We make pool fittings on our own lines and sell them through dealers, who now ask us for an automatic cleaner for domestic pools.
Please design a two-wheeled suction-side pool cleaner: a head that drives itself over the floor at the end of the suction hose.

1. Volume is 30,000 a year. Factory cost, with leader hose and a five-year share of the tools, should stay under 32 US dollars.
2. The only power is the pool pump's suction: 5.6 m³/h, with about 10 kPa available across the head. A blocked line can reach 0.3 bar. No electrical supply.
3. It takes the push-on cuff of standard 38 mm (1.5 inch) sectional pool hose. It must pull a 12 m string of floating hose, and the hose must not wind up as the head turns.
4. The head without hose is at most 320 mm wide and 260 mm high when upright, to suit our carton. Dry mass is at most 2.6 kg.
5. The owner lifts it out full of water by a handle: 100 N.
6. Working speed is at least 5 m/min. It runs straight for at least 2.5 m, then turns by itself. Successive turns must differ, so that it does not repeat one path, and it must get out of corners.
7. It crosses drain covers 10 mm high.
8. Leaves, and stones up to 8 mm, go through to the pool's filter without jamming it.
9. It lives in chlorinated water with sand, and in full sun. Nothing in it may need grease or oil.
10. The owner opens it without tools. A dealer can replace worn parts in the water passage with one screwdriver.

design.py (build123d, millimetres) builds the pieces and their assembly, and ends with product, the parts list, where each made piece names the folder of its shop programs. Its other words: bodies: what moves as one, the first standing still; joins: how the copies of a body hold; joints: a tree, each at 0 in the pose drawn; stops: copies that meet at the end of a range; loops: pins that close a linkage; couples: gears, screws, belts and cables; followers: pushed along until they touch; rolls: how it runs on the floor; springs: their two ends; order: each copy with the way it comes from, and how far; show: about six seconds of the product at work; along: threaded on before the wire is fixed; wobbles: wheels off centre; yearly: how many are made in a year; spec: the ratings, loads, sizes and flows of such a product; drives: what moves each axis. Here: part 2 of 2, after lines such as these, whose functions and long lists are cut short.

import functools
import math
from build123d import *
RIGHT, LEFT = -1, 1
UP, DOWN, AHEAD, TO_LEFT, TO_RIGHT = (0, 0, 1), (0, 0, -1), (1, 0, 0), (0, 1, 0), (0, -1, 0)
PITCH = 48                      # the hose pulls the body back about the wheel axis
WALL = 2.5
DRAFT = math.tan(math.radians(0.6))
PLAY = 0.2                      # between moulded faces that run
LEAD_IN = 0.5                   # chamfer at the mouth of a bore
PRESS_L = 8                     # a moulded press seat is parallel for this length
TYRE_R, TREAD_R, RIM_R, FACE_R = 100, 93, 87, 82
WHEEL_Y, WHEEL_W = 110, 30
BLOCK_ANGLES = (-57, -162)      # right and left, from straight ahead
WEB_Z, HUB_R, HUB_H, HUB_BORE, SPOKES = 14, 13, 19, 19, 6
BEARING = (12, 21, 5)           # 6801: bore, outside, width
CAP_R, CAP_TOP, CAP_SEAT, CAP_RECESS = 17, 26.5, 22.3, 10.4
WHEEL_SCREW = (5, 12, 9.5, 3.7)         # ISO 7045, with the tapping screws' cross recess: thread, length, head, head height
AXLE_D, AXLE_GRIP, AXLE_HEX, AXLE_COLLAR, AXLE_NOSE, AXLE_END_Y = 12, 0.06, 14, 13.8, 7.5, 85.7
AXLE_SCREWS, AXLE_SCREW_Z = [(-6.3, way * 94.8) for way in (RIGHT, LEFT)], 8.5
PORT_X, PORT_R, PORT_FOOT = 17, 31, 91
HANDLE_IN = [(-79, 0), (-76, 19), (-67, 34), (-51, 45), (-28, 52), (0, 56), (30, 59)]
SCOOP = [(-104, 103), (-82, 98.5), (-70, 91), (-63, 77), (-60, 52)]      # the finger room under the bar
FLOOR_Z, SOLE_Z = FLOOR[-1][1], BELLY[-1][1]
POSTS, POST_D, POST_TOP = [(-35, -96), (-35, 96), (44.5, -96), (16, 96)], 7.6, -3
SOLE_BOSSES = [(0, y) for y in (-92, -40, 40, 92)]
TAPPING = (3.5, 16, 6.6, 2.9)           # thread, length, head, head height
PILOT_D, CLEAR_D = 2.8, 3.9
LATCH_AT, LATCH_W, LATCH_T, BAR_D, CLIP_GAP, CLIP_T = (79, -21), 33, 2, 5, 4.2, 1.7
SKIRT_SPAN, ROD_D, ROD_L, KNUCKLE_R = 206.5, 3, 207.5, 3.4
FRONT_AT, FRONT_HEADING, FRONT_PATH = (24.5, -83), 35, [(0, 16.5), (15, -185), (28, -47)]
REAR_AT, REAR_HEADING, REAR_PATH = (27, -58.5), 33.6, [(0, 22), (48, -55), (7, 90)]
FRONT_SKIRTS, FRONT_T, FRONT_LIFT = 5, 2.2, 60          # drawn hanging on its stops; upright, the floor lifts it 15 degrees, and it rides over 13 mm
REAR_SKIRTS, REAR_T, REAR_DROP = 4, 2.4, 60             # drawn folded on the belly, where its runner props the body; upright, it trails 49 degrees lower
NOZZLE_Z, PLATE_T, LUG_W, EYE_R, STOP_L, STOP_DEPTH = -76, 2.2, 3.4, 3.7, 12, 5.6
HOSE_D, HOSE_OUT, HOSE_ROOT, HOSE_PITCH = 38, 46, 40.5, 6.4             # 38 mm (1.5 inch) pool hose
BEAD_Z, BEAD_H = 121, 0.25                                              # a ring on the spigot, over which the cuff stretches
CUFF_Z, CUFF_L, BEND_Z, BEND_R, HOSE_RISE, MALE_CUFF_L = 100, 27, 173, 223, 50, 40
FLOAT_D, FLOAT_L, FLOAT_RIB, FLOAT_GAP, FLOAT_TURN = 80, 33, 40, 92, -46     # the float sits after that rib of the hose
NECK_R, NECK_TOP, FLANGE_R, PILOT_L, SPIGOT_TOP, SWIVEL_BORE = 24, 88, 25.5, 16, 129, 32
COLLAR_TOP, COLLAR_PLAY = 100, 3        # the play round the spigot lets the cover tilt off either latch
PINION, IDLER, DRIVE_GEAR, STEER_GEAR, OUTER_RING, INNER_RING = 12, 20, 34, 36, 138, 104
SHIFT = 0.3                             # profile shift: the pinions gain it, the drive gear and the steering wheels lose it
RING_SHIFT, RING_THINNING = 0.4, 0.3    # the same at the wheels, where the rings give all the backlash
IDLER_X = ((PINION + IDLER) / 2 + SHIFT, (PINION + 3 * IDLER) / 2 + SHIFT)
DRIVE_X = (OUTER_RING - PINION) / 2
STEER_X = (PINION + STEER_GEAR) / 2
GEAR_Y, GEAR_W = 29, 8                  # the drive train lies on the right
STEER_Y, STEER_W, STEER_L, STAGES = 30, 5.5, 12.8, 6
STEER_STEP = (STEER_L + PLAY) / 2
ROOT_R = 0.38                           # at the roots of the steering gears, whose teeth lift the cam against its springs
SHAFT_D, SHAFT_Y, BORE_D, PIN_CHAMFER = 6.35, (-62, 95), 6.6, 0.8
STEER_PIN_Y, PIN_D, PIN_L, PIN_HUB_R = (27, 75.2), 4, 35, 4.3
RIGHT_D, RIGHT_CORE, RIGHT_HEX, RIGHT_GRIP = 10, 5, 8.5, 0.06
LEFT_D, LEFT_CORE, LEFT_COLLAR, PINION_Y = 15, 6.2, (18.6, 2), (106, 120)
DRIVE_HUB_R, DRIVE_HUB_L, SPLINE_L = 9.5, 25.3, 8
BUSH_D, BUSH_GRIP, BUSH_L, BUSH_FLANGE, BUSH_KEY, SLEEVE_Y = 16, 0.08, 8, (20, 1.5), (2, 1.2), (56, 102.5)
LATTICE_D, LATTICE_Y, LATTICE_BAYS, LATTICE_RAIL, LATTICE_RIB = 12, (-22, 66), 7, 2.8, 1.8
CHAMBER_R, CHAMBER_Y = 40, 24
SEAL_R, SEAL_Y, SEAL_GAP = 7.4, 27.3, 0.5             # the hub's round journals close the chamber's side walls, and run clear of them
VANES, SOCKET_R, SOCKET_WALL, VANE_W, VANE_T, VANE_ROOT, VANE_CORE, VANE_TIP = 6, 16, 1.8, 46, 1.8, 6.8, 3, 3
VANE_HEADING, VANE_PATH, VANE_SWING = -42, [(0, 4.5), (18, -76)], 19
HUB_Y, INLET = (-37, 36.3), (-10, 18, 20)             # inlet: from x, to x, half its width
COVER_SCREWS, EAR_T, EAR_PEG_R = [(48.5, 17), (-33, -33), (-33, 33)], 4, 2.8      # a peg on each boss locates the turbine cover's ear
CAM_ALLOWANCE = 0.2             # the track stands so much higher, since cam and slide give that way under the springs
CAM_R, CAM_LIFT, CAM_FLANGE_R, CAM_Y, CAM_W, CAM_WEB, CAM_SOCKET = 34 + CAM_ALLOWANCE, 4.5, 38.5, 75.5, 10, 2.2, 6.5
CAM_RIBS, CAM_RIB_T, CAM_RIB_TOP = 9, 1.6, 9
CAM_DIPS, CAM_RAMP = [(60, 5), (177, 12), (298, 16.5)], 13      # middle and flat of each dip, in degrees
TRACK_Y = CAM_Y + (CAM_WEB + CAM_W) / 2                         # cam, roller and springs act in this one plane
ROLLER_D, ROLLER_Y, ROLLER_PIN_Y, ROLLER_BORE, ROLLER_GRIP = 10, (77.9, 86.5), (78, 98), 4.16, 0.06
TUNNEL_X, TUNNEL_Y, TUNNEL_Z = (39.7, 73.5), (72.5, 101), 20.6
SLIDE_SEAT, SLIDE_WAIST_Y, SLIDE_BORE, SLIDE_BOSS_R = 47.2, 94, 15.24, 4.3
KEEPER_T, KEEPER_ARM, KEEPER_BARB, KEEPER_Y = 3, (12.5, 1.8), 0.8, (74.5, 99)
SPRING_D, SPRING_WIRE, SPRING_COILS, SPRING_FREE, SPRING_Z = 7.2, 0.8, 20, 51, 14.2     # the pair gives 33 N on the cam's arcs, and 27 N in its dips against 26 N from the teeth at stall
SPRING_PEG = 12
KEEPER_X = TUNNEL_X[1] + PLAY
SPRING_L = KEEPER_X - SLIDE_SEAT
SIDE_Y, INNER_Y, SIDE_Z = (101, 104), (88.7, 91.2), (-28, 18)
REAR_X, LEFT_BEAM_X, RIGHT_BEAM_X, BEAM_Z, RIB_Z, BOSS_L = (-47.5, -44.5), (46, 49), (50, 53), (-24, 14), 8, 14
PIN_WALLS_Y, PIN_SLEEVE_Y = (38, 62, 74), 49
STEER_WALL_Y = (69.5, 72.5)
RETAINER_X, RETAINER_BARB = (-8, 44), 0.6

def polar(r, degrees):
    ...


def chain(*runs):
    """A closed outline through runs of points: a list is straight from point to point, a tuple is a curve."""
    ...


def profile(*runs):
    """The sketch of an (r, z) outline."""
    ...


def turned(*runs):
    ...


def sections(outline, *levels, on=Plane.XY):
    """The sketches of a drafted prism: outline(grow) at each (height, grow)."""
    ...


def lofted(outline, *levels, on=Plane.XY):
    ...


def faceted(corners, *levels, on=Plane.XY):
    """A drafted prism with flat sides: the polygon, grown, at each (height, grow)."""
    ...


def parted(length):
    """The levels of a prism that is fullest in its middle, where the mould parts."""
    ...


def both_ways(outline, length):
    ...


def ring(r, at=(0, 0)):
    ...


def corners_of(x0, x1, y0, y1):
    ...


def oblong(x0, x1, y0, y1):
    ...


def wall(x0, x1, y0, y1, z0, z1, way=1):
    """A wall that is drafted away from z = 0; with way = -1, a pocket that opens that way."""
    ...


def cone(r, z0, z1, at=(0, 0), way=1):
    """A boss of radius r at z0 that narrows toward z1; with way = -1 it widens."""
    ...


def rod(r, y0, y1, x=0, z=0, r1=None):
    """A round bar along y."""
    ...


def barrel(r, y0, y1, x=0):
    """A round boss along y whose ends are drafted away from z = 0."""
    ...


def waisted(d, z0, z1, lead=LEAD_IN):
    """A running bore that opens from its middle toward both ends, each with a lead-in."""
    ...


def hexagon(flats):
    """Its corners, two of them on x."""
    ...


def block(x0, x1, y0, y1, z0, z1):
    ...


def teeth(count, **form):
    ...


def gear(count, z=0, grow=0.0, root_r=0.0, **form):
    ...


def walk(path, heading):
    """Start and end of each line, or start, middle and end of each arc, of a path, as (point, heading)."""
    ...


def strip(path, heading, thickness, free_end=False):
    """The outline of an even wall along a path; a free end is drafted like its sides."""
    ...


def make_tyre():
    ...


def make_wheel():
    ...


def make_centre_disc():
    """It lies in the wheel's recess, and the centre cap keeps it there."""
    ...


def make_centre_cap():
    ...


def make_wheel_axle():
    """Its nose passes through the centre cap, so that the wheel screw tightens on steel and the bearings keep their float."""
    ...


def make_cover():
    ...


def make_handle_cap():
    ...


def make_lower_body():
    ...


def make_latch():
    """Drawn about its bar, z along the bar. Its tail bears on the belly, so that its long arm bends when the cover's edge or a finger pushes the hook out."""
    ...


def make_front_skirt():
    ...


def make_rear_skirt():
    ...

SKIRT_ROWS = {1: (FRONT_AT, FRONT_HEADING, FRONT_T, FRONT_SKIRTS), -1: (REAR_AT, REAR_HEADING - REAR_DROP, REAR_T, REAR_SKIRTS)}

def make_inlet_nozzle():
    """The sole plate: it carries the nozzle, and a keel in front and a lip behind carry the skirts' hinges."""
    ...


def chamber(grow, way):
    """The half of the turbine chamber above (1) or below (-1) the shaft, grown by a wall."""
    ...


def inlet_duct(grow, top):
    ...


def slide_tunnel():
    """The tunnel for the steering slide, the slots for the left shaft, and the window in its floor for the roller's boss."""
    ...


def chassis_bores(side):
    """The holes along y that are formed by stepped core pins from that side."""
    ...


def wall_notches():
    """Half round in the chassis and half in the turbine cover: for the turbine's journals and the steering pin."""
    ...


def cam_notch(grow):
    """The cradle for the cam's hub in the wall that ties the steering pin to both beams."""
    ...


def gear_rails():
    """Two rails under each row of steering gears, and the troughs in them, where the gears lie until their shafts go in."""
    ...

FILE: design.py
def make_chassis():
    side, front_y = CHAMBER_Y + WALL, COVER_SCREWS[0][1]
    near, mid, far = PIN_WALLS_Y
    roof, back = TUNNEL_Z + WALL, TUNNEL_X[0] - WALL
    pins = list(zip((0, *IDLER_X), (BORE_D, PIN_D, PIN_D)))
    with BuildPart() as chassis:
        # the lower half of the turbine chamber, with its inlet duct, and the rails for the steering gears
        add([chamber(WALL, -1), inlet_duct(WALL, -20)])
        add([rail - trough - cam_notch(0) for rail, trough in zip(*gear_rails())])
        # the rear beam, and the beams to the drive shaft's bearings
        add([wall(*REAR_X, -SIDE_Y[1], SIDE_Y[1], *BEAM_Z), wall(*LEFT_BEAM_X, front_y, STEER_WALL_Y[0] + 1, -BOSS_L, 0), wall(*RIGHT_BEAM_X, -SIDE_Y[1], -near, BEAM_Z[0], RIB_Z)])
        # on each side two plates, the web between them that the lower body's posts carry, and the axle's boss
        for way, front, web in ((RIGHT, RIGHT_BEAM_X[1], RIGHT_BEAM_X[0] + 1), (LEFT, back + 1, POSTS[3][0] + 4)):
            add([wall(REAR_X[0], front, way * y0, way * y1, *SIDE_Z) for y0, y1 in (INNER_Y, SIDE_Y)])
            add(wall(REAR_X[0] + 1, web, way * (INNER_Y[1] - 1), way * (SIDE_Y[0] + 1), POST_TOP, 0))
            add([barrel(AXLE_D / 2 + WALL, way * INNER_Y[0], way * (SIDE_Y[0] + 1)), barrel(AXLE_HEX / 2 + 3.6, way * (SIDE_Y[0] - WALL), way * SIDE_Y[1])])
            add(wall(REAR_X[0] + 1, -30, way * (CHAMBER_Y + 0.3), way * (side - 0.2), -BOSS_L, 0))
        # right: sleeves for the main shaft and the idlers' pins, a bay where pliers reach them, the wall that backs their retainer, and the drive shaft's sleeve
        add([wall(REAR_X[0] + 1, RIGHT_BEAM_X[0] + 1, -y, -y - WALL, -RIB_Z, RIB_Z) for y in (near, mid - WALL, far)])
        add([barrel(d / 2 + WALL, -GEAR_Y - GEAR_W - PLAY, -PIN_SLEEVE_Y, x) for x, d in pins])
        # a cross rib keeps the retainer from sliding back off the pins, and a trough carries the web under each pin's way in
        add(wall(RETAINER_X[0] - PLAY - WALL, RETAINER_X[0] - PLAY, 1 - mid, -far - 1, -RIB_Z, 0))
        add([rod(d / 2 + WALL, 1 - INNER_Y[1], -SIDE_Y[0] - 1, x) & block(0, DRIVE_X, 0, -WHEEL_Y, -RIB_Z, 0) for x, d in pins[1:]])
        opening = wall(DRIVE_X - BUSH_D / 2 - 1, 90, -SLEEVE_Y[0] - BUSH_L, -SLEEVE_Y[1] + BUSH_L, -20, 0, -1)
        add(barrel(BUSH_D / 2 + 3, -SLEEVE_Y[0], -SLEEVE_Y[1], DRIVE_X) - opening - rod(BUSH_D / 2 + 1, -SLEEVE_Y[0] - BUSH_L, -SLEEVE_Y[1] + BUSH_L, DRIVE_X))
        # left: the saddle and wall of the steering pin, and the slide's housing with a groove above and below for its keeper
        add(barrel(BORE_D / 2 + 2.2, side - 1, STEER_Y - PLAY, STEER_X) & block(0, 50, 0, 50, -10, 0))
        add([wall(STEER_X - RIB_Z, back + 1, *STEER_WALL_Y, 0, RIB_Z), wall(REAR_X[0] + 1, back + 1, *STEER_WALL_Y, BEAM_Z[0], 0) - cam_notch(0)])
        add(wall(back, TUNNEL_X[1], STEER_WALL_Y[0], SIDE_Y[1], -roof, roof))
        catch = KEEPER_X - KEEPER_ARM[0]
        add([block(catch - 3.6, catch, KEEPER_Y[0] - PLAY, KEEPER_Y[1] + PLAY, way * (roof - KEEPER_BARB), way * roof) for way in (1, -1)], mode=Mode.SUBTRACT)
        # bosses for the screws that keep the axles in
        add([cone(POST_D / 2 + 0.2, 0, z, at) for at in AXLE_SCREWS for z in (AXLE_SCREW_Z, -10)])
        # bosses for the turbine cover
        add([cone(POST_D / 2 + 0.2, 0, -BOSS_L, at) for at in COVER_SCREWS] + [cone(EAR_PEG_R, 0, 1.2, at) for at in COVER_SCREWS])
        add(wall(CHAMBER_R - 3, LEFT_BEAM_X[0], front_y - 1.2, front_y + 1.2, -BOSS_L, 0))
        for x, y in COVER_SCREWS[1:]:
            add([wall(x - 1, x + 1, math.copysign(side - 1, y), y, -BOSS_L, 0), wall(REAR_X[0] + 1, x, y - 1, y + 1, -BOSS_L, 0)])
        add([chamber(0, -1), inlet_duct(0, -15)], mode=Mode.SUBTRACT)
        add(wall_notches(), mode=Mode.SUBTRACT)
        for pocket in slide_tunnel() + chassis_bores(RIGHT) + chassis_bores(LEFT):
            add(pocket, mode=Mode.SUBTRACT)
        add([cone(PILOT_D / 2 + 0.08, 2, -BOSS_L - 1, at) for at in COVER_SCREWS] + [cone(CLEAR_D / 2, 1, POST_TOP - 1, at, -1) for at in POSTS], mode=Mode.SUBTRACT)
        # the axle screws' holes cross the axles' bores, and are drilled afterwards
        add([Solid.make_cylinder(PILOT_D / 2, 24, Plane((*at, -12))) for at in AXLE_SCREWS], mode=Mode.SUBTRACT)
    return chassis.part


def make_turbine_cover():
    side = CHAMBER_Y + WALL
    with BuildPart() as cover:
        add(chamber(WALL, 1))
        add(cone(NECK_R + DRAFT * NECK_TOP, 0, NECK_TOP, (PORT_X, 0)))
        add([cone(4.6, 0, EAR_T, at) for at in COVER_SCREWS])
        add([wall(x - 4, x + 4, y, y / 1.5, 0, EAR_T) if x < 0 else wall(x - 8, x, y - 4, y + 4, 0, EAR_T) for x, y in COVER_SCREWS])
        add(barrel(BORE_D / 2 + 2.2, side - 1, STEER_Y - PLAY, STEER_X) & block(0, 50, 0, 50, 0, 10))
        add(chamber(0, 1), mode=Mode.SUBTRACT)
        # the top of the neck is the swivel's bearing
        bore, waist = NECK_R - WALL, NECK_TOP - PILOT_L
        add(Pos(PORT_X, 0) * turned([(0, 0), (bore + DRAFT * (waist - PILOT_L), 0), (bore - DRAFT * PILOT_L, waist), (bore, NECK_TOP - LEAD_IN), (bore + LEAD_IN, NECK_TOP), (0, NECK_TOP)]),
            mode=Mode.SUBTRACT)
        add(wall_notches(), mode=Mode.SUBTRACT)
        add([cone(EAR_PEG_R + PLAY, 0, 1.5, at) for at in COVER_SCREWS] + [cone(CLEAR_D / 2, 0, EAR_T + 1, at, -1) for at in COVER_SCREWS], mode=Mode.SUBTRACT)
    return cover.part


def make_swivel():
    """Its spigot takes the cuff of 38 mm (1.5 inch) pool hose. Its pilot runs in the turbine cover's neck, and lifts out once the cover is off."""
    bore, r, pilot, foot = SWIVEL_BORE / 2, HOSE_D / 2, NECK_R - WALL - 0.15, NECK_TOP - PILOT_L
    with BuildPart() as swivel:
        revolve(profile([(bore, NECK_TOP), (pilot - WALL, NECK_TOP - 3), (pilot - WALL + 0.15, foot), (pilot - DRAFT * PILOT_L - LEAD_IN, foot), (pilot - DRAFT * PILOT_L, foot + LEAD_IN),
                         (pilot, NECK_TOP), (FLANGE_R, NECK_TOP), (FLANGE_R - 0.1, NECK_TOP + WALL),
                         (r + 0.25, NECK_TOP + WALL), (r - 0.07, BEAD_Z - 0.6), (r - 0.07 + BEAD_H, BEAD_Z), (r - 0.1, BEAD_Z + 2), (r - 0.15, SPIGOT_TOP - 1.5), (r - 0.8, SPIGOT_TOP), (bore + 0.5, SPIGOT_TOP)]), Axis.Z)
    return swivel.part


def make_port_collar():
    """Cemented in the cover's port from below, with a flange under its sleeve; it keeps the swivel's flange down."""
    hole, skin, room = HOSE_D / 2 + 0.3 + COLLAR_PLAY, 2.2, FLANGE_R + COLLAR_PLAY
    with BuildPart() as collar:
        revolve(profile([(hole, PORT_FOOT), (room, PORT_FOOT), (room + 0.1, PORT_FOOT - skin), (PORT_R + WALL, PORT_FOOT - skin), (PORT_R + WALL - 0.05, PORT_FOOT), (PORT_R + 0.1, PORT_FOOT),
                         (PORT_R, COLLAR_TOP - LEAD_IN), (PORT_R - LEAD_IN, COLLAR_TOP), (PORT_R - 2, COLLAR_TOP), (PORT_R - 3.2, COLLAR_TOP - 2), (PORT_R - 3.6, PORT_FOOT + skin + 0.8),
                         (hole + 0.1, PORT_FOOT + skin)]), Axis.Z)
    return collar.part


def make_turbine_hub():
    """z runs along the shaft to the right: a round body with six sockets, and a pinion at each end."""
    left, right, half = -HUB_Y[1], -HUB_Y[0], VANE_W / 2 + 0.3
    inside, bore = VANE_ROOT / 2 + PLAY, BORE_D / 2

    def socket(g):
        def end(r, way):
            """The lips lie flat on the vane at each end of its swing."""
            return Vector(SOCKET_R, 0) + polar(r, VANE_HEADING + way * (VANE_SWING + math.degrees(math.asin((VANE_T / 2 - g) / r))))
        big, small = inside + SOCKET_WALL + g, inside - g
        back = lambda r: Vector(SOCKET_R, 0) + polar(r, VANE_HEADING + 180)
        return Wire([Edge.make_three_point_arc(end(big, 1), back(big), end(big, -1)), Edge.make_line(end(big, -1), end(small, -1)),
                     Edge.make_three_point_arc(end(small, -1), back(small), end(small, 1)), Edge.make_line(end(small, 1), end(big, 1))])
    arm = both_ways(socket, 2 * half) + both_ways(oblong(SEAL_R - 1, SOCKET_R - inside - 0.9, -1.3, 1.3), 2 * half)
    with BuildPart() as hub:
        loft(sections(ring(SEAL_R + DRAFT * SEAL_Y), *parted(2 * SEAL_Y)), ruled=True)
        for start, end in ((-SEAL_Y, left), (SEAL_Y, right)):
            loft(sections(teeth(PINION, shift=SHIFT), (start, 0.04), (end, -0.06)), ruled=True)
        with PolarLocations(0, VANES):
            add(arm)
        revolve(profile([(0, left), (bore + LEAD_IN, left), (bore, left + LEAD_IN), (bore, right - LEAD_IN), (bore + LEAD_IN, right), (0, right)]), Axis.Z, mode=Mode.SUBTRACT)
    return hub.part


def make_vane():
    """Drawn about its root, z along the root."""
    tip, _ = walk(VANE_PATH, VANE_HEADING)[-1][-1]
    with BuildPart() as vane:
        loft(sections(strip(VANE_PATH, VANE_HEADING, VANE_T), *parted(VANE_W)), ruled=True)
        loft(sections(ring(VANE_ROOT / 2), *parted(VANE_W)), ruled=True)
        loft(sections(ring(VANE_TIP / 2, (tip.X, tip.Y)), *parted(VANE_W)), ruled=True)
        add(waisted(VANE_CORE, -VANE_W / 2, VANE_W / 2, 0.2), mode=Mode.SUBTRACT)
    return vane.part


# Gear trains

def hollows(hub, rim, z0, z1, web=WALL):
    """The two ring-shaped recesses that leave a web in the middle of a gear."""
    middle = (z0 + z1) / 2
    return [turned([(hub, z), (rim, z), (rim - 0.2, middle + way * web / 2), (hub + 0.2, middle + way * web / 2)]) for z, way in ((z0, -1), (z1, 1))]


def make_idler():
    with BuildPart() as idler:
        extrude(gear(IDLER), GEAR_W, UP)
        add(hollows(PIN_HUB_R, IDLER / 2 - 3.2, 0, GEAR_W), mode=Mode.SUBTRACT)
        add(cone(PIN_HUB_R, 0, CHAMBER_Y + WALL + PLAY - GEAR_Y))
        add(waisted(PIN_D + 0.15, CHAMBER_Y + WALL + PLAY - GEAR_Y, GEAR_W), mode=Mode.SUBTRACT)
    return idler.part


RIGHT_SHAFT_Y = GEAR_Y + SPLINE_L + WALL + PLAY
BALL_Y, NECK_Y = -GEAR_Y - SPLINE_L / 2, 0.4 - GEAR_Y
LEFT_COLLAR_Y = TUNNEL_Y[0] - 0.5


def make_drive_gear():
    """A loose splined socket for the left shaft's ball end, and a hexagon socket into which the right shaft is pressed."""
    far = SPLINE_L + WALL
    with BuildPart() as wheel:
        extrude(gear(DRIVE_GEAR, gap_first=True, shift=-SHIFT), GEAR_W, UP)
        add([cone(DRIVE_HUB_R + 0.1, GEAR_W - 1, far), cone(RIGHT_HEX / 2 + 3.3, far, DRIVE_HUB_L)])
        add(hollows(DRIVE_HUB_R + 0.1, DRIVE_GEAR / 2 - 4, 0, GEAR_W), mode=Mode.SUBTRACT)
        extrude(gear(PINION, grow=PLAY), SPLINE_L, UP, mode=Mode.SUBTRACT)
        add(faceted(hexagon(RIGHT_HEX), (far, 0), (far + PRESS_L, 0), (DRIVE_HUB_L - LEAD_IN, DRAFT * PRESS_L), (DRIVE_HUB_L, 0.4)), mode=Mode.SUBTRACT)
    return wheel.part


def long_pinion():
    """Its end is chamfered, so that the wheel's ring finds the teeth."""
    (start, tip), r = PINION_Y, LEFT_D / 2 + LEAD_IN
    blank = turned([(0, start), (r, start), (r, tip - 1.5), (r - 1.5, tip), (0, tip)])
    return lofted(teeth(PINION, shift=RING_SHIFT, thinning=0), (start, DRAFT * (tip - start) - 0.05), (tip + 1, -0.05 - DRAFT)) & blank


def make_right_shaft():
    """z runs outward from the middle of the cleaner. It goes in through both bushes; its shoulder and the drive gear keep it between them."""
    start, r, collar = RIGHT_SHAFT_Y, RIGHT_D / 2, LEFT_D / 2
    inner, outer, middle = GEAR_Y + DRIVE_HUB_L, SLEEVE_Y[1] + BUSH_FLANGE[1] + PLAY, (RIGHT_SHAFT_Y + PINION_Y[1]) / 2
    with BuildPart() as shaft:
        revolve(profile([(0, inner), (r, inner), (r, outer), (collar, outer + 0.05), (collar, PINION_Y[0]), (0, PINION_Y[0])]), Axis.Z)
        add([faceted(hexagon(RIGHT_HEX + RIGHT_GRIP), (start, -LEAD_IN), (start + 1, 0), (inner, 0)), long_pinion()])
        add([cone(RIGHT_CORE / 2, start, middle - 1), cone(RIGHT_CORE / 2, PINION_Y[1], middle + 1)], mode=Mode.SUBTRACT)
    return shaft.part


def make_left_shaft():
    """z runs outward from the middle of the cleaner; the splined ball end lets the pinion swing between the tooth rings."""
    r, stem, head, collar, flange = LEFT_D / 2, LATTICE_D / 2, PINION / 2 + 1, LEFT_COLLAR_Y, LEFT_COLLAR[0] / 2
    neck, bay, journal = NECK_Y, (LATTICE_Y[1] - LATTICE_Y[0]) / LATTICE_BAYS, SLIDE_WAIST_Y - 6
    with BuildPart() as shaft:
        revolve(profile([(0, neck), (head, neck), (head, neck + 1.2), (stem, neck + 2.5), (stem, collar - LEFT_COLLAR[1] - 0.2), (flange, collar - LEFT_COLLAR[1]), (flange, collar - 0.1),
                         (stem, collar), (stem, journal - 2), (r, journal), (r, PINION_Y[0]), (0, PINION_Y[0])]), Axis.Z)
        ball = turned([(0, neck - SPLINE_L - 1), (head - 1.5, neck - SPLINE_L - 1), (head - 0.2, BALL_Y), (head - 0.1, neck + 1), (0, neck + 1)])
        add(lofted(teeth(PINION), (neck - SPLINE_L, -DRAFT * SPLINE_L), (neck, 0)) & ball)
        add(long_pinion())
        add([cone(LEFT_CORE / 2 - 0.6, BALL_Y - SPLINE_L / 2, LATTICE_Y[0] - 1.5), cone(LEFT_CORE / 2 + 0.1, PINION_Y[1], LATTICE_Y[1] + 1.5)], mode=Mode.SUBTRACT)
        # pockets from both sides leave a web, a rail along each of its edges, and a lattice of ribs between the rails
        rail, apex = stem - LATTICE_RAIL, stem - LATTICE_RAIL - LATTICE_RIB / 2
        for face in (1, -1):
            pockets = []
            for k in range(2 * LATTICE_BAYS + 1):
                way, z = (-1) ** k, LATTICE_Y[0] + k * bay / 2
                low, high = max(z - bay / 2 + LATTICE_RIB, LATTICE_Y[0]), min(z + bay / 2 - LATTICE_RIB, LATTICE_Y[1])
                tip = min(max(z, low + 0.5), high - 0.5)
                pocket = lambda g: chain([(way * (rail + g), low - g), (way * (rail + g), high + g), (-way * (apex + g), tip + 0.5 + g), (-way * (apex + g), tip - 0.5 - g)])
                pockets.append(lofted(pocket, (face * 1.2, -0.1), (face * (stem + 1), 0.05), on=Plane.XZ))
            add(pockets, mode=Mode.SUBTRACT)
    return shaft.part


def make_shaft_bearing():
    """Pressed in, with a key that keeps it from turning; its bore keeps a running play as it closes in the chassis."""
    bore, r, (flange, t) = (RIGHT_D + PLAY) / 2, (BUSH_D + BUSH_GRIP) / 2, BUSH_FLANGE
    with BuildPart() as bush:
        revolve(profile([(bore + 0.4, -t), (flange / 2 - 0.1, -t), (flange / 2, 0), (r, 0), (r, BUSH_L - 0.5), (r - 0.4, BUSH_L), (bore + 0.3, BUSH_L), (bore, BUSH_L - 0.3),
                         (bore + DRAFT * (BUSH_L + t), 0.4 - t)]), Axis.Z)
        add(wall(-BUSH_D / 2 - BUSH_KEY[1], 1 - r, -BUSH_KEY[0] / 2, BUSH_KEY[0] / 2, 0, BUSH_L - 1.5))
    return bush.part


def make_steering_gear():
    with BuildPart() as step:
        extrude(gear(STEER_GEAR, root_r=ROOT_R, gap_first=True, shift=-SHIFT), STEER_W, UP)
        extrude(gear(PINION, STEER_W, root_r=ROOT_R, shift=SHIFT), STEER_L - STEER_W, UP)
        revolve(profile([(BORE_D / 2 + 2.5, 0), (STEER_GEAR / 2 - 3.9, 0), (STEER_GEAR / 2 - 4.1, STEER_W - WALL), (BORE_D / 2 + 2.7, STEER_W - WALL)]), Axis.Z, mode=Mode.SUBTRACT)
        add(waisted(BORE_D - 0.05, 0, STEER_L), mode=Mode.SUBTRACT)
    return step.part


def cam_track(grow):
    """The cam's outline: three high arcs, and three dips of unequal length with ramps that rise evenly."""
    high, low = CAM_R + grow, CAM_R - CAM_LIFT + grow
    corners = [p for at, flat in CAM_DIPS for p in ((high, at - flat / 2 - CAM_RAMP), (low, at - flat / 2), (low, at + flat / 2), (high, at + flat / 2 + CAM_RAMP))]
    ends = corners[1:] + [(high, corners[0][1] + 360)]
    return Wire([Edge.make_three_point_arc(polar(r0, a0), polar((r0 + r1) / 2, (a0 + a1) / 2), polar(r1, a1)) for (r0, a0), (r1, a1) in zip(corners, ends)])


def make_cam():
    """Its socket sits on the last steering gear's pinion; its flange keeps the roller, the roller's pin and the steering pin in."""
    web = CAM_WEB
    rib = faceted(corners_of(BORE_D / 2, CAM_R, -CAM_RIB_T / 2, CAM_RIB_T / 2), (web, 0), (CAM_RIB_TOP, -DRAFT * (CAM_RIB_TOP - web)))
    within = lofted(cam_track, (0, -WALL / 2), (CAM_W, -WALL / 2))
    with BuildPart() as cam:
        add([cone(CAM_FLANGE_R, 0, web), cone(DRIVE_HUB_R, 0, -CAM_SOCKET), cone(BORE_D / 2 + 2.2, web, CAM_W)])
        add(lofted(cam_track, (web, 0), (CAM_W, -DRAFT * (CAM_W - web))) - lofted(cam_track, (web, -WALL - 0.2), (CAM_W, DRAFT * CAM_W - WALL - 0.2)))
        # ribs keep the track upright under the roller
        add([rib.rotate(Axis.Z, k * 360 / CAM_RIBS) & within for k in range(CAM_RIBS)])
        extrude(gear(PINION, grow=PLAY / 2, root_r=ROOT_R, shift=SHIFT), CAM_SOCKET, DOWN, mode=Mode.SUBTRACT)
        add(waisted(SHAFT_D + 0.1, 0, CAM_W), mode=Mode.SUBTRACT)
    return cam.part


# Roller, pin and bearing are placed as they touch, before the springs take up the cam's allowance: the left shaft still leans out by that much
SLIDE_X, SLIDE_MID = DRIVE_X + CAM_ALLOWANCE, sum(TUNNEL_Y) / 2
LEFT_LEAN = math.degrees(math.atan(CAM_ALLOWANCE / (SLIDE_WAIST_Y - BALL_Y)))
ROLLER_X = CAM_R + ROLLER_D / 2 - DRAFT * (ROLLER_Y[1] - CAM_Y - CAM_WEB)
ROLLER_PIN_X, SLIDE_BORE_X = ROLLER_X - (ROLLER_BORE - PIN_D) / 2, SLIDE_X + (SLIDE_BORE - LEFT_D) / 2


def spring_peg(x, y, z, way):
    return Solid.make_cone(SPRING_D / 2 - SPRING_WIRE - 0.3, 1.6, SPRING_PEG + LEAD_IN, Plane((x - way * LEAD_IN, y, z), z_dir=(way, 0, 0)))


def make_slide():
    """Drawn about the left shaft, z along it from the middle of the tunnel, whose taper it follows."""
    half, seat, bore, top = (TUNNEL_Y[1] - TUNNEL_Y[0]) / 2 - 0.1, SLIDE_SEAT - SLIDE_X, SLIDE_BORE / 2, TUNNEL_Z - PLAY
    back, nose, width = seat - WALL, TUNNEL_X[1] - SLIDE_X - 1, 2 * half + 2
    pin, bearing, waist, boss = (ROLLER_PIN_X - SLIDE_X, 0), (SLIDE_BORE_X - SLIDE_X, 0), SLIDE_WAIST_Y - SLIDE_MID, ROLLER_PIN_Y[1] - SLIDE_MID
    rail = lambda way: [(back, way * top), (nose, way * (top + DRAFT * (nose - back))), (nose, way * (top - 2.2)), (back, way * (top - 2.2))]
    with BuildPart() as slide:
        loft(sections(oblong(back, seat, 1 - top, top - 1), *parted(width)), ruled=True)
        add([faceted(rail(way), *parted(width)) for way in (1, -1)])
        loft(sections(ring(bore + WALL, bearing), *parted(width)), ruled=True)
        add([both_ways(oblong(seat - 1, -4, way * 5.5, way * 8), width) for way in (1, -1)])
        # beside the springs, ribs tie the bearing to the rails and a boss holds the roller's pin
        add([lofted(oblong(-1.3, 1.3, way * (bore + 1), way * (top - 1)), (0, 0), (half + 1, -DRAFT * half)) for way in (1, -1)])
        add([cone(SLIDE_BOSS_R, 0, boss, pin), lofted(oblong(pin[0], back + 1, -1.7, 1.7), (0, 0), (boss, -DRAFT * boss))])
        add(faceted(corners_of(-30, 30, -half, half), (back - 12, -DRAFT * 12), (nose + 4, DRAFT * (nose + 4 - back)), on=Plane.YZ), mode=Mode.INTERSECT)
        add([spring_peg(seat, way * SPRING_Z, TRACK_Y - SLIDE_MID, 1) for way in (1, -1)])
        grip = (PIN_D - ROLLER_GRIP) / 2
        add(Pos(*pin) * turned([(0, 0), (grip + 0.3, 0), (grip, 0.3), (grip, 0.3 + PRESS_L), (grip + DRAFT * (boss - PRESS_L), boss), (0, boss)]), mode=Mode.SUBTRACT)
        # the bore is waisted, so that the shaft can lean by 2 degrees
        add(Pos(*bearing) * turned([(0, -half - 1), (bore + 0.6, -half - 1), (bore + 0.3, waist - 7), (bore, waist), (bore + 0.35, half + 1), (0, half + 1)]), mode=Mode.SUBTRACT)
    return slide.part


def make_keeper():
    """It squeezes the springs as it is pushed on, and snaps into the grooves of the tunnel; z runs to the left from the springs' plane."""
    inside, (catch, arm) = TUNNEL_Z + WALL + 0.1, KEEPER_ARM
    side = [(0, inside), (-catch, inside), (-catch, inside - KEEPER_BARB), (-catch - 0.8, inside - KEEPER_BARB), (-catch - 3, inside + 0.5), (-catch - 3, inside + arm),
            (KEEPER_T - 1.5, inside + arm), (KEEPER_T, inside + arm - 1.5)]
    low, high = [y - TRACK_Y for y in KEEPER_Y]
    with BuildPart() as keeper:
        add(faceted(side + [(x, -y) for x, y in side[::-1]], (low, DRAFT * low), (0, 0), (high, -DRAFT * high)))
        add([spring_peg(0, way * SPRING_Z, 0, -1) for way in (1, -1)])
    return keeper.part


def make_roller():
    length, r, bore = ROLLER_Y[1] - ROLLER_Y[0], ROLLER_D / 2, ROLLER_BORE / 2
    with BuildPart() as roller:
        revolve(profile([(bore, 0), (r - 0.4, 0), (r - DRAFT * (length - 0.3), 0.3), (r, length), (bore + 0.3, length), (bore, length - 0.3)]), Axis.Z)
    return roller.part


def make_retainer():
    """It snaps in behind the ends of the main shaft and the idlers' pins, with a barb on one leg; z runs forward."""
    half, top = (PIN_WALLS_Y[2] - PIN_WALLS_Y[1]) / 2 - 0.1, RIB_Z
    side = [(half + WALL, top + 2.2), (half + WALL, top), (half, top), (half, -top - 0.25), (half + RETAINER_BARB + 0.2, -top - 0.3),
            (half + RETAINER_BARB + 0.2, -top - 1.3), (half - 0.6, -top - 3.2), (half - 1.8, -top - 3.2), (half - 1.8, top)]
    channel = side[:3] + [(half, -top - 1), *side[6:]] + [(-a, b) for a, b in side[::-1]]
    length = RETAINER_X[1] - RETAINER_X[0]
    with BuildPart() as retainer:
        add(faceted(channel, *parted(length)))
        loft(sections(oblong(-4, 4, top + 0.3, top + 1.9), (-length / 2 - 8, -0.11), (-length / 2 + 1, 0)), ruled=True)
    return retainer.part


def steel_pin(d, length, lead=PIN_CHAMFER):
    with BuildPart() as pin:
        Cylinder(d / 2, length, align=(Align.CENTER, Align.CENTER, Align.MIN))
        chamfer(pin.edges().filter_by(GeomType.CIRCLE), lead)
    return pin.part


def make_main_shaft():
    return steel_pin(SHAFT_D, SHAFT_Y[1] - SHAFT_Y[0])


def make_steering_pin():
    return steel_pin(SHAFT_D, STEER_PIN_Y[1] - STEER_PIN_Y[0])


def make_skirt_rod():
    """The lower body's end walls keep it in."""
    return steel_pin(ROD_D, ROD_L, LEAD_IN)


def make_spring():
    with BuildPart() as spring:
        revolve(profile([(SPRING_D / 2 - SPRING_WIRE, 0), (SPRING_D / 2, 0), (SPRING_D / 2, SPRING_L), (SPRING_D / 2 - SPRING_WIRE, SPRING_L)]), Axis.Z)
    return spring.part


# Hose and float

HOSE_BEND = BEND_Z - CUFF_Z + math.radians(PITCH) * BEND_R


def along_hose(s):
    """The plane across the hose at s from the mouth of its cuff."""
    bend = min(max(math.degrees((s - BEND_Z + CUFF_Z) / BEND_R), 0), PITCH)
    way = Vector(math.sin(math.radians(bend)), 0, math.cos(math.radians(bend)))
    at = Vector(BEND_R * (1 - way.Z), 0, min(s, BEND_Z - CUFF_Z) + BEND_R * way.X) + way * max(s - HOSE_BEND, 0)
    return Plane(at, x_dir=(0, 1, 0), z_dir=way)


def make_hose():
    """The leader section, bent as it floats."""
    ribs = round((HOSE_BEND + HOSE_RISE - CUFF_L) / HOSE_PITCH)
    end, crest, root = CUFF_L + ribs * HOSE_PITCH, HOSE_OUT / 2, HOSE_ROOT / 2
    rows = [(0, crest - 1.4), (0.8, crest - 0.8), (CUFF_L - 8, crest - 0.6), (CUFF_L - 7, crest), (CUFF_L - 1, crest)]
    for k in range(ribs):
        rows += [(CUFF_L + (k + f) * HOSE_PITCH, r) for f, r in ((0, root), (0.22, root), (0.36, crest - 0.7), (0.52, crest), (0.7, crest), (0.86, crest - 0.7))]
    rows += [(end, root), (end + 2, root), (end + 3, HOSE_D / 2 + 0.3), (end + MALE_CUFF_L, HOSE_D / 2 - 0.2)]
    bead = [(BEAD_Z - CUFF_Z + s, HOSE_D / 2 + grow) for s, grow in ((-0.6, -0.11), (0, BEAD_H - 0.11), (2, -0.14))]
    bore = [(0, HOSE_D / 2 + 0.12), *bead, (SPIGOT_TOP - CUFF_Z, HOSE_D / 2 - 0.2)]
    bore += [(s, HOSE_D / 2 - 0.2) for s in range(BEND_Z - CUFF_Z, int(end), 12)]
    bore += [(end + 3, HOSE_D / 2 - 2), (end + MALE_CUFF_L, HOSE_D / 2 - 2)]
    skins = [Solid.make_loft([Wire.make_circle(r, along_hose(s)) for s, r in side], True) for side in (rows, bore)]
    with BuildPart() as hose:
        add(skins[0])
        add(skins[1], mode=Mode.SUBTRACT)
    return hose.part


def make_float():
    """An open ring that clips over the hose; a ridge in its bore lies between two ribs."""
    r, bore, half = FLOAT_D / 2, HOSE_OUT / 2 - 0.3, FLOAT_L / 2
    with BuildPart() as ring_:
        revolve(profile([(bore + 1.5, -half), (r - 5, -half)], ((r - 5, -half), (r - 2.4, 1 - half), (r - 1.2, 4 - half), (r, 0), (r - 1.2, half - 4), (r - 2.4, half - 1), (r - 5, half)),
                        [(r - 5, half), (bore + 1.5, half), (bore + 0.3, half - 1.2), (bore, 1.6), (bore - 1.2, 0.6), (bore - 1.3, 0), (bore - 1.2, -0.6),
                         (bore, -1.6), (bore + 0.3, 1.2 - half)]), Axis.Z)
        gap = lambda g: chain([(-g, 0), polar(1.6 * r, -FLOAT_GAP / 2) - Vector(g, 0), polar(1.6 * r, FLOAT_GAP / 2) - Vector(g, 0)])
        loft(sections(gap, (-half - 1, 0.5), (0, 0), (half + 1, 0.5)), ruled=True, mode=Mode.SUBTRACT)
    return ring_.part


# Standard parts

def make_bearing_ring(outer):
    bore, outside, width = BEARING
    r0, r1 = (outside / 2 - 3, outside / 2) if outer else (bore / 2, bore / 2 + 1.45)
    with BuildPart() as race:
        revolve(profile([(r0, 0), (r1, 0), (r1, width), (r0, width)]), Axis.Z)
    return race.part


def make_wheel_screw():
    d, length, head, height = WHEEL_SCREW
    with BuildPart() as screw:
        revolve(profile([(0, -length), (d / 2 - 0.6, -length), (d / 2, 0.6 - length), (d / 2, 0), (head / 2, 0), (head / 2, 2.2), (3.2, height), (0, height)]), Axis.Z)
        with Locations((0, 0, height)):
            Box(4.6, 1, 4, mode=Mode.SUBTRACT)
            Box(1, 4.6, 4, mode=Mode.SUBTRACT)
    return screw.part

def make_tapping_screw():
    d, length, head, height = TAPPING
    with BuildPart() as screw:
        revolve(profile([(0, -length), (0.35, -length), (d / 2, 2.8 - length), (d / 2, 0), (head / 2, 0), (head / 2, 1.7), (2.25, height), (0, height)]), Axis.Z)
        with Locations((0, 0, height)):
            Box(3.6, 0.8, 3, mode=Mode.SUBTRACT)
            Box(0.8, 3.6, 3, mode=Mode.SUBTRACT)
    return screw.part


# Places

BODY = Pos(0, 0, TYRE_R) * Rot(0, -PITCH, 0)


def on_axis(side, y, x=0, turn=0, z=0):
    """A round piece at that y, with its z toward that side, and its x turned up from straight ahead."""
    return BODY * Pos(x, y, z) * Rot(0, -turn, 0) * Rot(-90 * side, 0, 0)


def at_wheel(side, z=0):
    """Each wheel stands with a gap of its outer ring at the pinion."""
    pitch = 360 / OUTER_RING
    return on_axis(side, side * (WHEEL_Y + z), turn=round((BLOCK_ANGLES[side > 0] - PITCH) / pitch) * pitch)


def skirt_y(k, count):
    return (k - (count - 1) / 2) * SKIRT_SPAN / count


def steer_place(k):
    return (STEER_X * (1 - k % 2), STEER_Y + k * STEER_STEP)


if __name__ == "__main__":
    tyre, wheel, disc, cap, latch, vane = make_tyre(), make_wheel(), make_centre_disc(), make_centre_cap(), make_latch(), make_vane()
    front_skirt, rear_skirt, idler, steering_gear = make_front_skirt(), make_rear_skirt(), make_idler(), make_steering_gear()
    bush, spring, axle, skirt_rod = make_shaft_bearing(), make_spring(), make_wheel_axle(), make_skirt_rod()
    idler_pin, roller_pin = [steel_pin(PIN_D, length, PIN_D / 10) for length in (PIN_L, ROLLER_PIN_Y[1] - ROLLER_PIN_Y[0])]
    screw, tapping = make_wheel_screw(), make_tapping_screw()
    inner_ring, outer_ring = make_bearing_ring(False), make_bearing_ring(True)
    sides, port = (RIGHT, LEFT), BODY * Pos(PORT_X, 0, 0)
    bearings = [at_wheel(side, z) for side in sides for z in (0, HUB_H - BEARING[2])]
    float_at = (port * Pos(0, 0, CUFF_Z) * Location(along_hose(CUFF_L + (FLOAT_RIB + 0.11) * HOSE_PITCH))).position
    under_nozzle = SOLE_Z - PLATE_T
    assembly = Compound(children=[
        BODY * make_lower_body(),  # Lower body-1
        BODY * make_cover(),  # Cover-1
        BODY * make_handle_cap(),  # Handle cap-1
        BODY * make_chassis(),  # Chassis-1
        BODY * make_turbine_cover(),  # Turbine cover-1
        BODY * make_inlet_nozzle(),  # Inlet nozzle-1
        port * make_port_collar(),  # Port collar-1
        port * make_swivel(),  # Swivel-1
        port * Pos(0, 0, CUFF_Z) * make_hose(),  # Leader hose-1
        Pos(float_at) * Rot(0, 0, FLOAT_TURN) * make_float(),  # Float-1
        *[BODY * Rot(0, 0, turn) * Pos(LATCH_AT[0], 0, LATCH_AT[1]) * Rot(90, 0, 0) * latch for turn in (0, 180)],  # Latch
        *[on_axis(RIGHT, skirt_y(k, FRONT_SKIRTS), FRONT_AT[0], z=FRONT_AT[1]) * front_skirt for k in range(FRONT_SKIRTS)],  # Front skirt
        *[on_axis(LEFT, skirt_y(k, REAR_SKIRTS), -REAR_AT[0], 180, REAR_AT[1]) * rear_skirt for k in range(REAR_SKIRTS)],  # Rear skirt
        *[on_axis(LEFT, -ROD_L / 2, way * x, z=z) * skirt_rod for way, ((x, z), *_) in SKIRT_ROWS.items()],  # Skirt rod
        *[at_wheel(side) * wheel for side in sides],  # Wheel
        *[at_wheel(side) * tyre for side in sides],  # Tyre
        *[at_wheel(side) * disc for side in sides],  # Centre disc
        *[at_wheel(side) * cap for side in sides],  # Centre cap
        *[at_wheel(side, CAP_SEAT) * screw for side in sides],  # Wheel screw
        *[on_axis(side, side * WHEEL_Y) * axle for side in sides],  # Wheel axle
        *[place * inner_ring for place in bearings],  # Bearing inner ring
        *[place * outer_ring for place in bearings],  # Bearing outer ring
        on_axis(RIGHT, 0) * make_turbine_hub(),  # Turbine hub-1
        *[on_axis(RIGHT, 0, turn=k * 360 / VANES) * Pos(SOCKET_R, 0) * vane for k in range(VANES)],  # Vane
        on_axis(LEFT, SHAFT_Y[0]) * make_main_shaft(),  # Main shaft-1
        *[on_axis(RIGHT, -GEAR_Y, x, turn) * idler for x, turn in zip(IDLER_X, (180 / IDLER, 0))],  # Reduction gear
        *[on_axis(LEFT, -PIN_WALLS_Y[1], x) * idler_pin for x in IDLER_X],  # Gear pin
        BODY * Pos(sum(RETAINER_X) / 2, -sum(PIN_WALLS_Y[1:]) / 2, 0) * Location(Plane.YZ) * make_retainer(),  # Shaft retainer-1
        on_axis(RIGHT, -GEAR_Y, DRIVE_X) * make_drive_gear(),  # Drive gear-1
        on_axis(RIGHT, 0, DRIVE_X) * make_right_shaft(),  # Right shaft-1
        *[on_axis(side, -y, DRIVE_X) * bush for side, y in zip(sides, SLEEVE_Y)],  # Shaft bearing
        on_axis(LEFT, BALL_Y, DRIVE_X) * Rot(0, LEFT_LEAN, 0) * Pos(0, 0, -BALL_Y) * make_left_shaft(),  # Left shaft-1
        *[on_axis(LEFT, steer_place(k)[1], steer_place(k)[0]) * steering_gear for k in range(STAGES)],  # Steering gear
        on_axis(LEFT, STEER_PIN_Y[0], STEER_X) * make_steering_pin(),  # Steering pin-1
        on_axis(LEFT, CAM_Y) * make_cam(),  # Cam-1
        on_axis(LEFT, SLIDE_MID, SLIDE_X) * make_slide(),  # Slide-1
        on_axis(LEFT, ROLLER_Y[0], ROLLER_X) * make_roller(),  # Roller-1
        on_axis(LEFT, ROLLER_PIN_Y[0], ROLLER_PIN_X) * roller_pin,  # Roller pin-1
        on_axis(LEFT, TRACK_Y, KEEPER_X) * make_keeper(),  # Slide keeper-1
        *[BODY * Pos(SLIDE_SEAT, TRACK_Y, way * SPRING_Z) * Rot(0, 90, 0) * spring for way in (1, -1)],  # Spring
        *[BODY * Pos(*at, EAR_T) * tapping for at in COVER_SCREWS],  # Tapping screw
        *[BODY * Pos(*at, 0) * tapping for at in POSTS],  # Tapping screw
        *[BODY * Pos(*at, under_nozzle) * Rot(180, 0, 0) * tapping for at in SOLE_BOSSES],  # Tapping screw
        *[BODY * Pos(*at, AXLE_SCREW_Z) * tapping for at in AXLE_SCREWS],  # Tapping screw
    ])

WHITE, TEAL, GREY = "#f0f1f4 plastic", "#0f8fa8 plastic", "#77787a plastic"


def made(name, material, finish, **more):
    return {name: {"folder": name.lower().replace(" ", "_"), "material": material, "finish": finish, **more}}


def spot(x, y, z):
    """A point of the upright body, where it lies as the cleaner stands."""
    return list((BODY * Pos(x, y, z)).position)


def toward(x, y, z):
    return list(Vector(x, y, z).rotate(Axis.Y, -PITCH))


def copies(name, *numbers):
    return [f"{name}-{n}" for n in numbers]


def hinge(name, x, y, z=0, on="body", axis=(0, 1, 0), **more):
    return {"name": name, "type": "hinge", "on": on, "moves": name, "at": spot(x, y, z), "axis": list(axis), **more}


def mesh(follows, drive, ratio, follower, driver):
    return {"follows": follows, "drive": drive, "ratio": ratio, "between": [follower, driver]}


def put(names, way=None, travel=0):
    names = [names] if isinstance(names, str) else names
    return {"put": names, "from": toward(*way), "travel": travel} if way else {"put": names}


def into_mesh(name, way):
    """A gear comes down beside its mate, and is pushed into mesh."""
    return {"put": [name], "path": [toward(way * 2.5, 0, 0.7), toward(0, 0, 70)]}


def wheel_group(n, side):
    out, back = (0, side, 0), (0, -side, 0)
    return {"group": f"wheel {n}", "steps": [
        put(f"Wheel-{n}"),
        put([f"Bearing inner ring-{2 * n - 1}", f"Bearing outer ring-{2 * n - 1}"], back, 15), put([f"Bearing inner ring-{2 * n}", f"Bearing outer ring-{2 * n}"], out, 25),
        put(f"Tyre-{n}", out, 40), put(f"Centre disc-{n}", out, 25)]}


FRONT_ROW, REAR_ROW, VANE_ROW, STEER_ROW = [range(1, n + 1) for n in (FRONT_SKIRTS, REAR_SKIRTS, VANES, STAGES)]
WHEEL_RATIO = DRIVE_GEAR / PINION * OUTER_RING / PINION         # 32.6 turns of the turbine to one of the wheel

# Supply: the pool pump's suction, set to 5.6 m3/h at the regulator. There is no electric part.
# The vanes spread to 39 mm in front and fold to 31 behind, which gives 80 cm3 a turn; the rest of the water passes them through about 540 mm2, and 45 mm2 leak at the journals.
# The turbine runs free at 440 rpm (wheels 13.5 rpm), stalls at 0.13 N m and 10 kPa, and gives 0.04 N m at 330 rpm: after friction, about 0.35 N m at each wheel.
# The wheels' torque leans the body back, against the float and the suction between the skirts. At 48 degrees it rests on the rear skirts,
# which then take the weight off the tyres, so that these slip before it can lean further.
product = {
    "name": "Suction-side pool cleaner",
    "yearly": 30000,
    "pieces": {
        **made("Lower body", "ASA", TEAL), **made("Cover", "ASA", WHITE), **made("Handle cap", "ASA", WHITE), **made("Port collar", "ASA", TEAL),
        **made("Latch", "acetal (POM)", WHITE), **made("Swivel", "acetal (POM)", "#d9dcdc plastic"), **made("Float", "foam", "#85868a plastic"),
        **made("Wheel", "acetal (POM)", WHITE), **made("Tyre", "TPU", TEAL), **made("Centre disc", "ASA", TEAL), **made("Centre cap", "acetal (POM)", GREY),
        **made("Front skirt", "acetal (POM)", TEAL), **made("Rear skirt", "acetal (POM)", TEAL), **made("Inlet nozzle", "ASA", TEAL),
        **made("Chassis", "ABS", "#9a9da1 plastic"), **made("Turbine cover", "ASA", "#9a9da1 plastic"),
        **made("Turbine hub", "acetal (POM)", "#eadfc8 plastic"), **made("Vane", "PP", "#eadfc8 plastic"),
        **made("Reduction gear", "acetal (POM)", WHITE), **made("Drive gear", "acetal (POM)", WHITE), **made("Steering gear", "acetal (POM)", WHITE),
        **made("Right shaft", "PBT-GF30", "black plastic"), **made("Left shaft", "PBT-GF30", "black plastic"), **made("Shaft bearing", "acetal (POM)", WHITE),
        **made("Cam", "acetal (POM)", WHITE), **made("Slide", "acetal (POM)", WHITE), **made("Roller", "acetal (POM)", WHITE), **made("Shaft retainer", "acetal (POM)", "#eadfc8 plastic"),
        **made("Main shaft", "stainless steel 316", "stainless steel"), **made("Steering pin", "stainless steel 316", "stainless steel"),
        **made("Wheel axle", "stainless steel 316", "stainless steel"), **made("Skirt rod", "stainless steel 316", "stainless steel"),
        **made("Slide keeper", "acetal (POM)", WHITE), **made("Spring", "stainless steel 304", "stainless steel"),
        "Leader hose": {"bought": "sectional pool hose 38 mm, leader section", "material": "LDPE", "finish": TEAL, "grams": 60},
        "Gear pin": {"bought": "ISO2338 4x35", "material": "stainless steel 316", "finish": "stainless steel"},
        "Roller pin": {"bought": "ISO2338 4x20", "material": "stainless steel 316", "finish": "stainless steel"},
        "Wheel screw": {"bought": "ISO7045 M5x12", "material": "stainless steel 316", "finish": "stainless steel"},
        "Tapping screw": {"bought": "TAPPING 3.5x16", "material": "stainless steel 316", "finish": "stainless steel"},
        "Bearing inner ring": {"bought": "BEARING 6801", "material": "stainless steel 316", "finish": "stainless steel"},
        "Bearing outer ring": {"bought": "BEARING 6801", "material": "stainless steel 316", "finish": "stainless steel"},
    },
    "bodies": {
        "body": ["Lower body-1"],
        **{name: [f"Wheel-{n}", f"Tyre-{n}", f"Centre disc-{n}", *copies("Bearing outer ring", 2 * n - 1, 2 * n)] for n, name in ((1, "right wheel"), (2, "left wheel"))},
        "turbine": ["Turbine hub-1"], **{f"vane {n}": [f"Vane-{n}"] for n in VANE_ROW},
        "idler 1": ["Reduction gear-1"], "idler 2": ["Reduction gear-2"], "drive shaft": ["Drive gear-1", "Right shaft-1"], "left shaft": ["Left shaft-1"],
        **{f"steering gear {n}": [f"Steering gear-{n}"] + ["Cam-1"] * (n == STAGES) for n in STEER_ROW},
        "steering slide": ["Slide-1", "Roller pin-1"], "roller": ["Roller-1"],
        "swivel": ["Swivel-1", "Leader hose-1", "Float-1"],
        **{f"front skirt {n}": [f"Front skirt-{n}"] for n in FRONT_ROW}, **{f"rear skirt {n}": [f"Rear skirt-{n}"] for n in REAR_ROW},
    },
    # The drive gear's hexagon carries its torque, and the left shaft's shoulder keeps it on. The hose's cuff stretches over the spigot's ring.
    "joins": [["Handle cap-1", "Cover-1", "glue"], ["Port collar-1", "Cover-1", "glue"], ["Shaft retainer-1", "Chassis-1", "snap"], ["Slide keeper-1", "Chassis-1", "snap"],
              ["Drive gear-1", "Right shaft-1", "press"], ["Roller pin-1", "Slide-1", "press"], ["Leader hose-1", "Swivel-1", "press"], ["Float-1", "Leader hose-1", "clamp"],
              *[[name, "Chassis-1", "press"] for name in ("Wheel axle-2", "Shaft bearing-1", "Shaft bearing-2")],
              *[[f"Latch-{n}", shell, "snap"] for n in (1, 2) for shell in ("Lower body-1", "Cover-1")],
              *[[f"Bearing outer ring-{n}", f"Wheel-{(n + 1) // 2}", "press"] for n in (1, 2, 3, 4)]],
    "joints": [
        hinge("turbine", 0, 0),
        # each vane swings between the lips of its socket
        *[hinge(f"vane {n}", polar(SOCKET_R, (n - 1) * 360 / VANES).X, 0, polar(SOCKET_R, (n - 1) * 360 / VANES).Y, "turbine", range=[-VANE_SWING, VANE_SWING], holds_by="load") for n in VANE_ROW],
        *[hinge(f"idler {n}", x, -GEAR_Y - GEAR_W / 2) for n, x in enumerate(IDLER_X, 1)],
        hinge("drive shaft", DRIVE_X, -sum(SLEEVE_Y) / 2),
        hinge("right wheel", 0, -WHEEL_Y - HUB_H / 2), hinge("left wheel", 0, WHEEL_Y + HUB_H / 2),
        *[hinge(f"steering gear {n}", steer_place(n - 1)[0], steer_place(n - 1)[1] + STEER_L / 2) for n in STEER_ROW],
        {"name": "steering slide", "type": "slide", "on": "body", "moves": "steering slide", "at": spot(SLIDE_X, SLIDE_MID, 0), "axis": toward(1, 0, 0), "range": [-CAM_LIFT, 0]},
        hinge("roller", ROLLER_X, sum(ROLLER_Y) / 2, on="steering slide"),
        {"name": "left shaft", "type": "ball", "on": "body", "moves": "left shaft", "at": spot(DRIVE_X, BALL_Y, 0), "axis": toward(*polar(1, 90 - LEFT_LEAN)), "range": [-2.5, 2.5]},
        hinge("swivel", PORT_X, 0, NECK_TOP, axis=toward(*UP), holds_by="load"),
        *[hinge(f"front skirt {n}", FRONT_AT[0], skirt_y(n - 1, FRONT_SKIRTS), FRONT_AT[1], axis=TO_RIGHT, range=[0, FRONT_LIFT], holds_by="load") for n in FRONT_ROW],
        *[hinge(f"rear skirt {n}", -REAR_AT[0], skirt_y(n - 1, REAR_SKIRTS), REAR_AT[1], range=[-REAR_DROP, 0], holds_by="load", lifted=True) for n in REAR_ROW],
    ],
    "loops": [{"between": ["left shaft", "steering slide"], "type": "slot", "along": list(TO_LEFT), "at": spot(SLIDE_X, SLIDE_WAIST_Y, 0), "axis": toward(*UP)}],
    "couples": [
        mesh("idler 1", "turbine", -PINION / IDLER, "Reduction gear-1", "Turbine hub-1"),
        mesh("idler 2", "idler 1", -1, "Reduction gear-2", "Reduction gear-1"),
        mesh("drive shaft", "idler 2", -IDLER / DRIVE_GEAR, "Drive gear-1", "Reduction gear-2"),
        mesh("right wheel", "drive shaft", PINION / OUTER_RING, "Wheel-1", "Right shaft-1"),
        mesh("left shaft.turn", "drive shaft", 1, "Left shaft-1", "Drive gear-1"),
        mesh("left wheel", "left shaft.turn", PINION / OUTER_RING, "Wheel-2", "Left shaft-1"),
        mesh("steering gear 1", "turbine", -PINION / STEER_GEAR, "Steering gear-1", "Turbine hub-1"),
        *[mesh(f"steering gear {n}", f"steering gear {n - 1}", -PINION / STEER_GEAR, f"Steering gear-{n}", f"Steering gear-{n - 1}") for n in STEER_ROW[1:]],
    ],
    "stops": [{"joint": f"{row.lower()} {n}", "at": at, "between": [f"{row}-{n}", other]}
              for row, numbers, ends in (("Front skirt", FRONT_ROW, (0, FRONT_LIFT)), ("Rear skirt", REAR_ROW, (-REAR_DROP, 0)))
              for n in numbers for at, other in zip(ends, ("Inlet nozzle-1", "Lower body-1"))],
    "followers": [{"joint": "steering slide", "between": ["Roller-1", "Cam-1"], "toward": -1}],
    "springs": [{"copy": f"Spring-{n}", "from": ["steering slide", spot(SLIDE_SEAT, TRACK_Y, way * SPRING_Z)], "to": ["body", spot(KEEPER_X, TRACK_Y, way * SPRING_Z)]}
                for n, way in ((1, 1), (2, -1))],
    "drives": [{"joint": "turbine", "by": ["Turbine cover-1", "Turbine hub-1"], "rated": 0.04, "peak": 0.13, "speed": 2640}],
    "rolls": {"along": [1, 0, 0], "wheels": [["right wheel", "Tyre-1"], ["left wheel", "Tyre-2"]], "driven_by": "right wheel", "wobbles": True},
    "spec": {"grams": 2300,
             # lifted out of the pool by its handle, full of water
             "loads": [{"on": "Cover-1", "newtons": 100, "way": toward(-0.6, 0, 0.8), "at": spot(HANDLE_IN[0][0] - 5, 0, SCOOP[1][1])}],
             "flows": [{"of": "water", "bar": 0.3, "in": spot(sum(INLET[:2]) / 2, 0, NOZZLE_Z + 3), "bore": 25,
                        "out": list((BODY * Pos(PORT_X, 0, CUFF_Z) * Location(along_hose(HOSE_BEND + HOSE_RISE + MALE_CUFF_L - 8))).position)}]},
    "order": [
        {"group": "turbine", "steps": [put("Turbine hub-1"), put(copies("Vane", *VANE_ROW), TO_LEFT, 65)]},
        {"group": "cam", "steps": [put("Cam-1"), put("Steering gear-6", TO_RIGHT, 15)]},
        {"group": "slide", "steps": [put("Slide-1"), put("Roller pin-1", TO_RIGHT, 25), put("Roller-1", TO_RIGHT, 15), put("Left shaft-1", TO_RIGHT, 60), put("Drive gear-1", TO_RIGHT, 15)]},
        {"group": "chassis", "steps": [
            put("Chassis-1"), {"put": ["Shaft bearing-1"], "path": [toward(0, 10, 0), toward(0, 0, 50)]}, put("Shaft bearing-2", TO_RIGHT, 20),
            put("Wheel axle-2", TO_LEFT, 25), put("Tapping screw-13", UP, 60), put("@turbine", UP, 70),
            into_mesh("Reduction gear-1", 1), put("Gear pin-1", TO_RIGHT, 90), into_mesh("Reduction gear-2", 1), put("Gear pin-2", TO_RIGHT, 90),
            into_mesh("Steering gear-1", 1), put("Steering gear-3", UP, 60), put("Steering gear-5", UP, 60), put("Steering pin-1", TO_LEFT, 85),
            into_mesh("Steering gear-2", -1), into_mesh("Steering gear-4", -1), into_mesh("@cam", -1),
            put("Main shaft-1", TO_RIGHT, 205), put("Shaft retainer-1", UP, 40), put("Wheel axle-1", TO_RIGHT, 25), put("Tapping screw-12", UP, 60),
            put("@slide", AHEAD, 50), put("Right shaft-1", TO_RIGHT, 70), put(copies("Spring", 1, 2), AHEAD, 35), put("Slide keeper-1", AHEAD, 40),
            put("Turbine cover-1", UP, 50), put(copies("Tapping screw", 1, 2, 3), UP, 100), put("Swivel-1", UP, 20)]},
        {"group": "cover", "steps": [put("Cover-1"), put("Port collar-1", DOWN, 105), put("Handle cap-1", UP, 45)]},
        {"group": "nozzle", "steps": [
            put("Inlet nozzle-1"), *[put(f"Front skirt-{n}", (0.82, 0, 0.57), 30) for n in FRONT_ROW], put("Skirt rod-1", TO_RIGHT, 215),
            *[put(f"Rear skirt-{n}", (-1, 0, 0), 30) for n in REAR_ROW], put("Skirt rod-2", TO_RIGHT, 215)]},
        wheel_group(1, RIGHT), wheel_group(2, LEFT),
        put("Lower body-1"), put("@chassis", UP, 70), put(copies("Tapping screw", 4, 5, 6, 7), UP, 60),
        put("@nozzle", DOWN, 70), put(copies("Tapping screw", *range(8, 12)), DOWN, 60),
        put("Latch-1", AHEAD, 25), put("Latch-2", (-1, 0, 0), 25), put("@cover", UP, 135),
        *[step for n, out in ((1, TO_RIGHT), (2, TO_LEFT)) for step in (put(f"@wheel {n}", out, 35), put(f"Centre cap-{n}", out, 20), put(f"Wheel screw-{n}", out, 55))],
        put("Leader hose-1", UP, 40), {"put": ["Float-1"], "from": list(polar(-1, FLOAT_TURN)), "travel": 60},
    ],
    "show": [{"move": {"turbine": -90 * k * WHEEL_RATIO, "swivel": swing}, "seconds": 1.5, "steady": True} for k, swing in enumerate((35, 0, -35, 0), 1)],
}
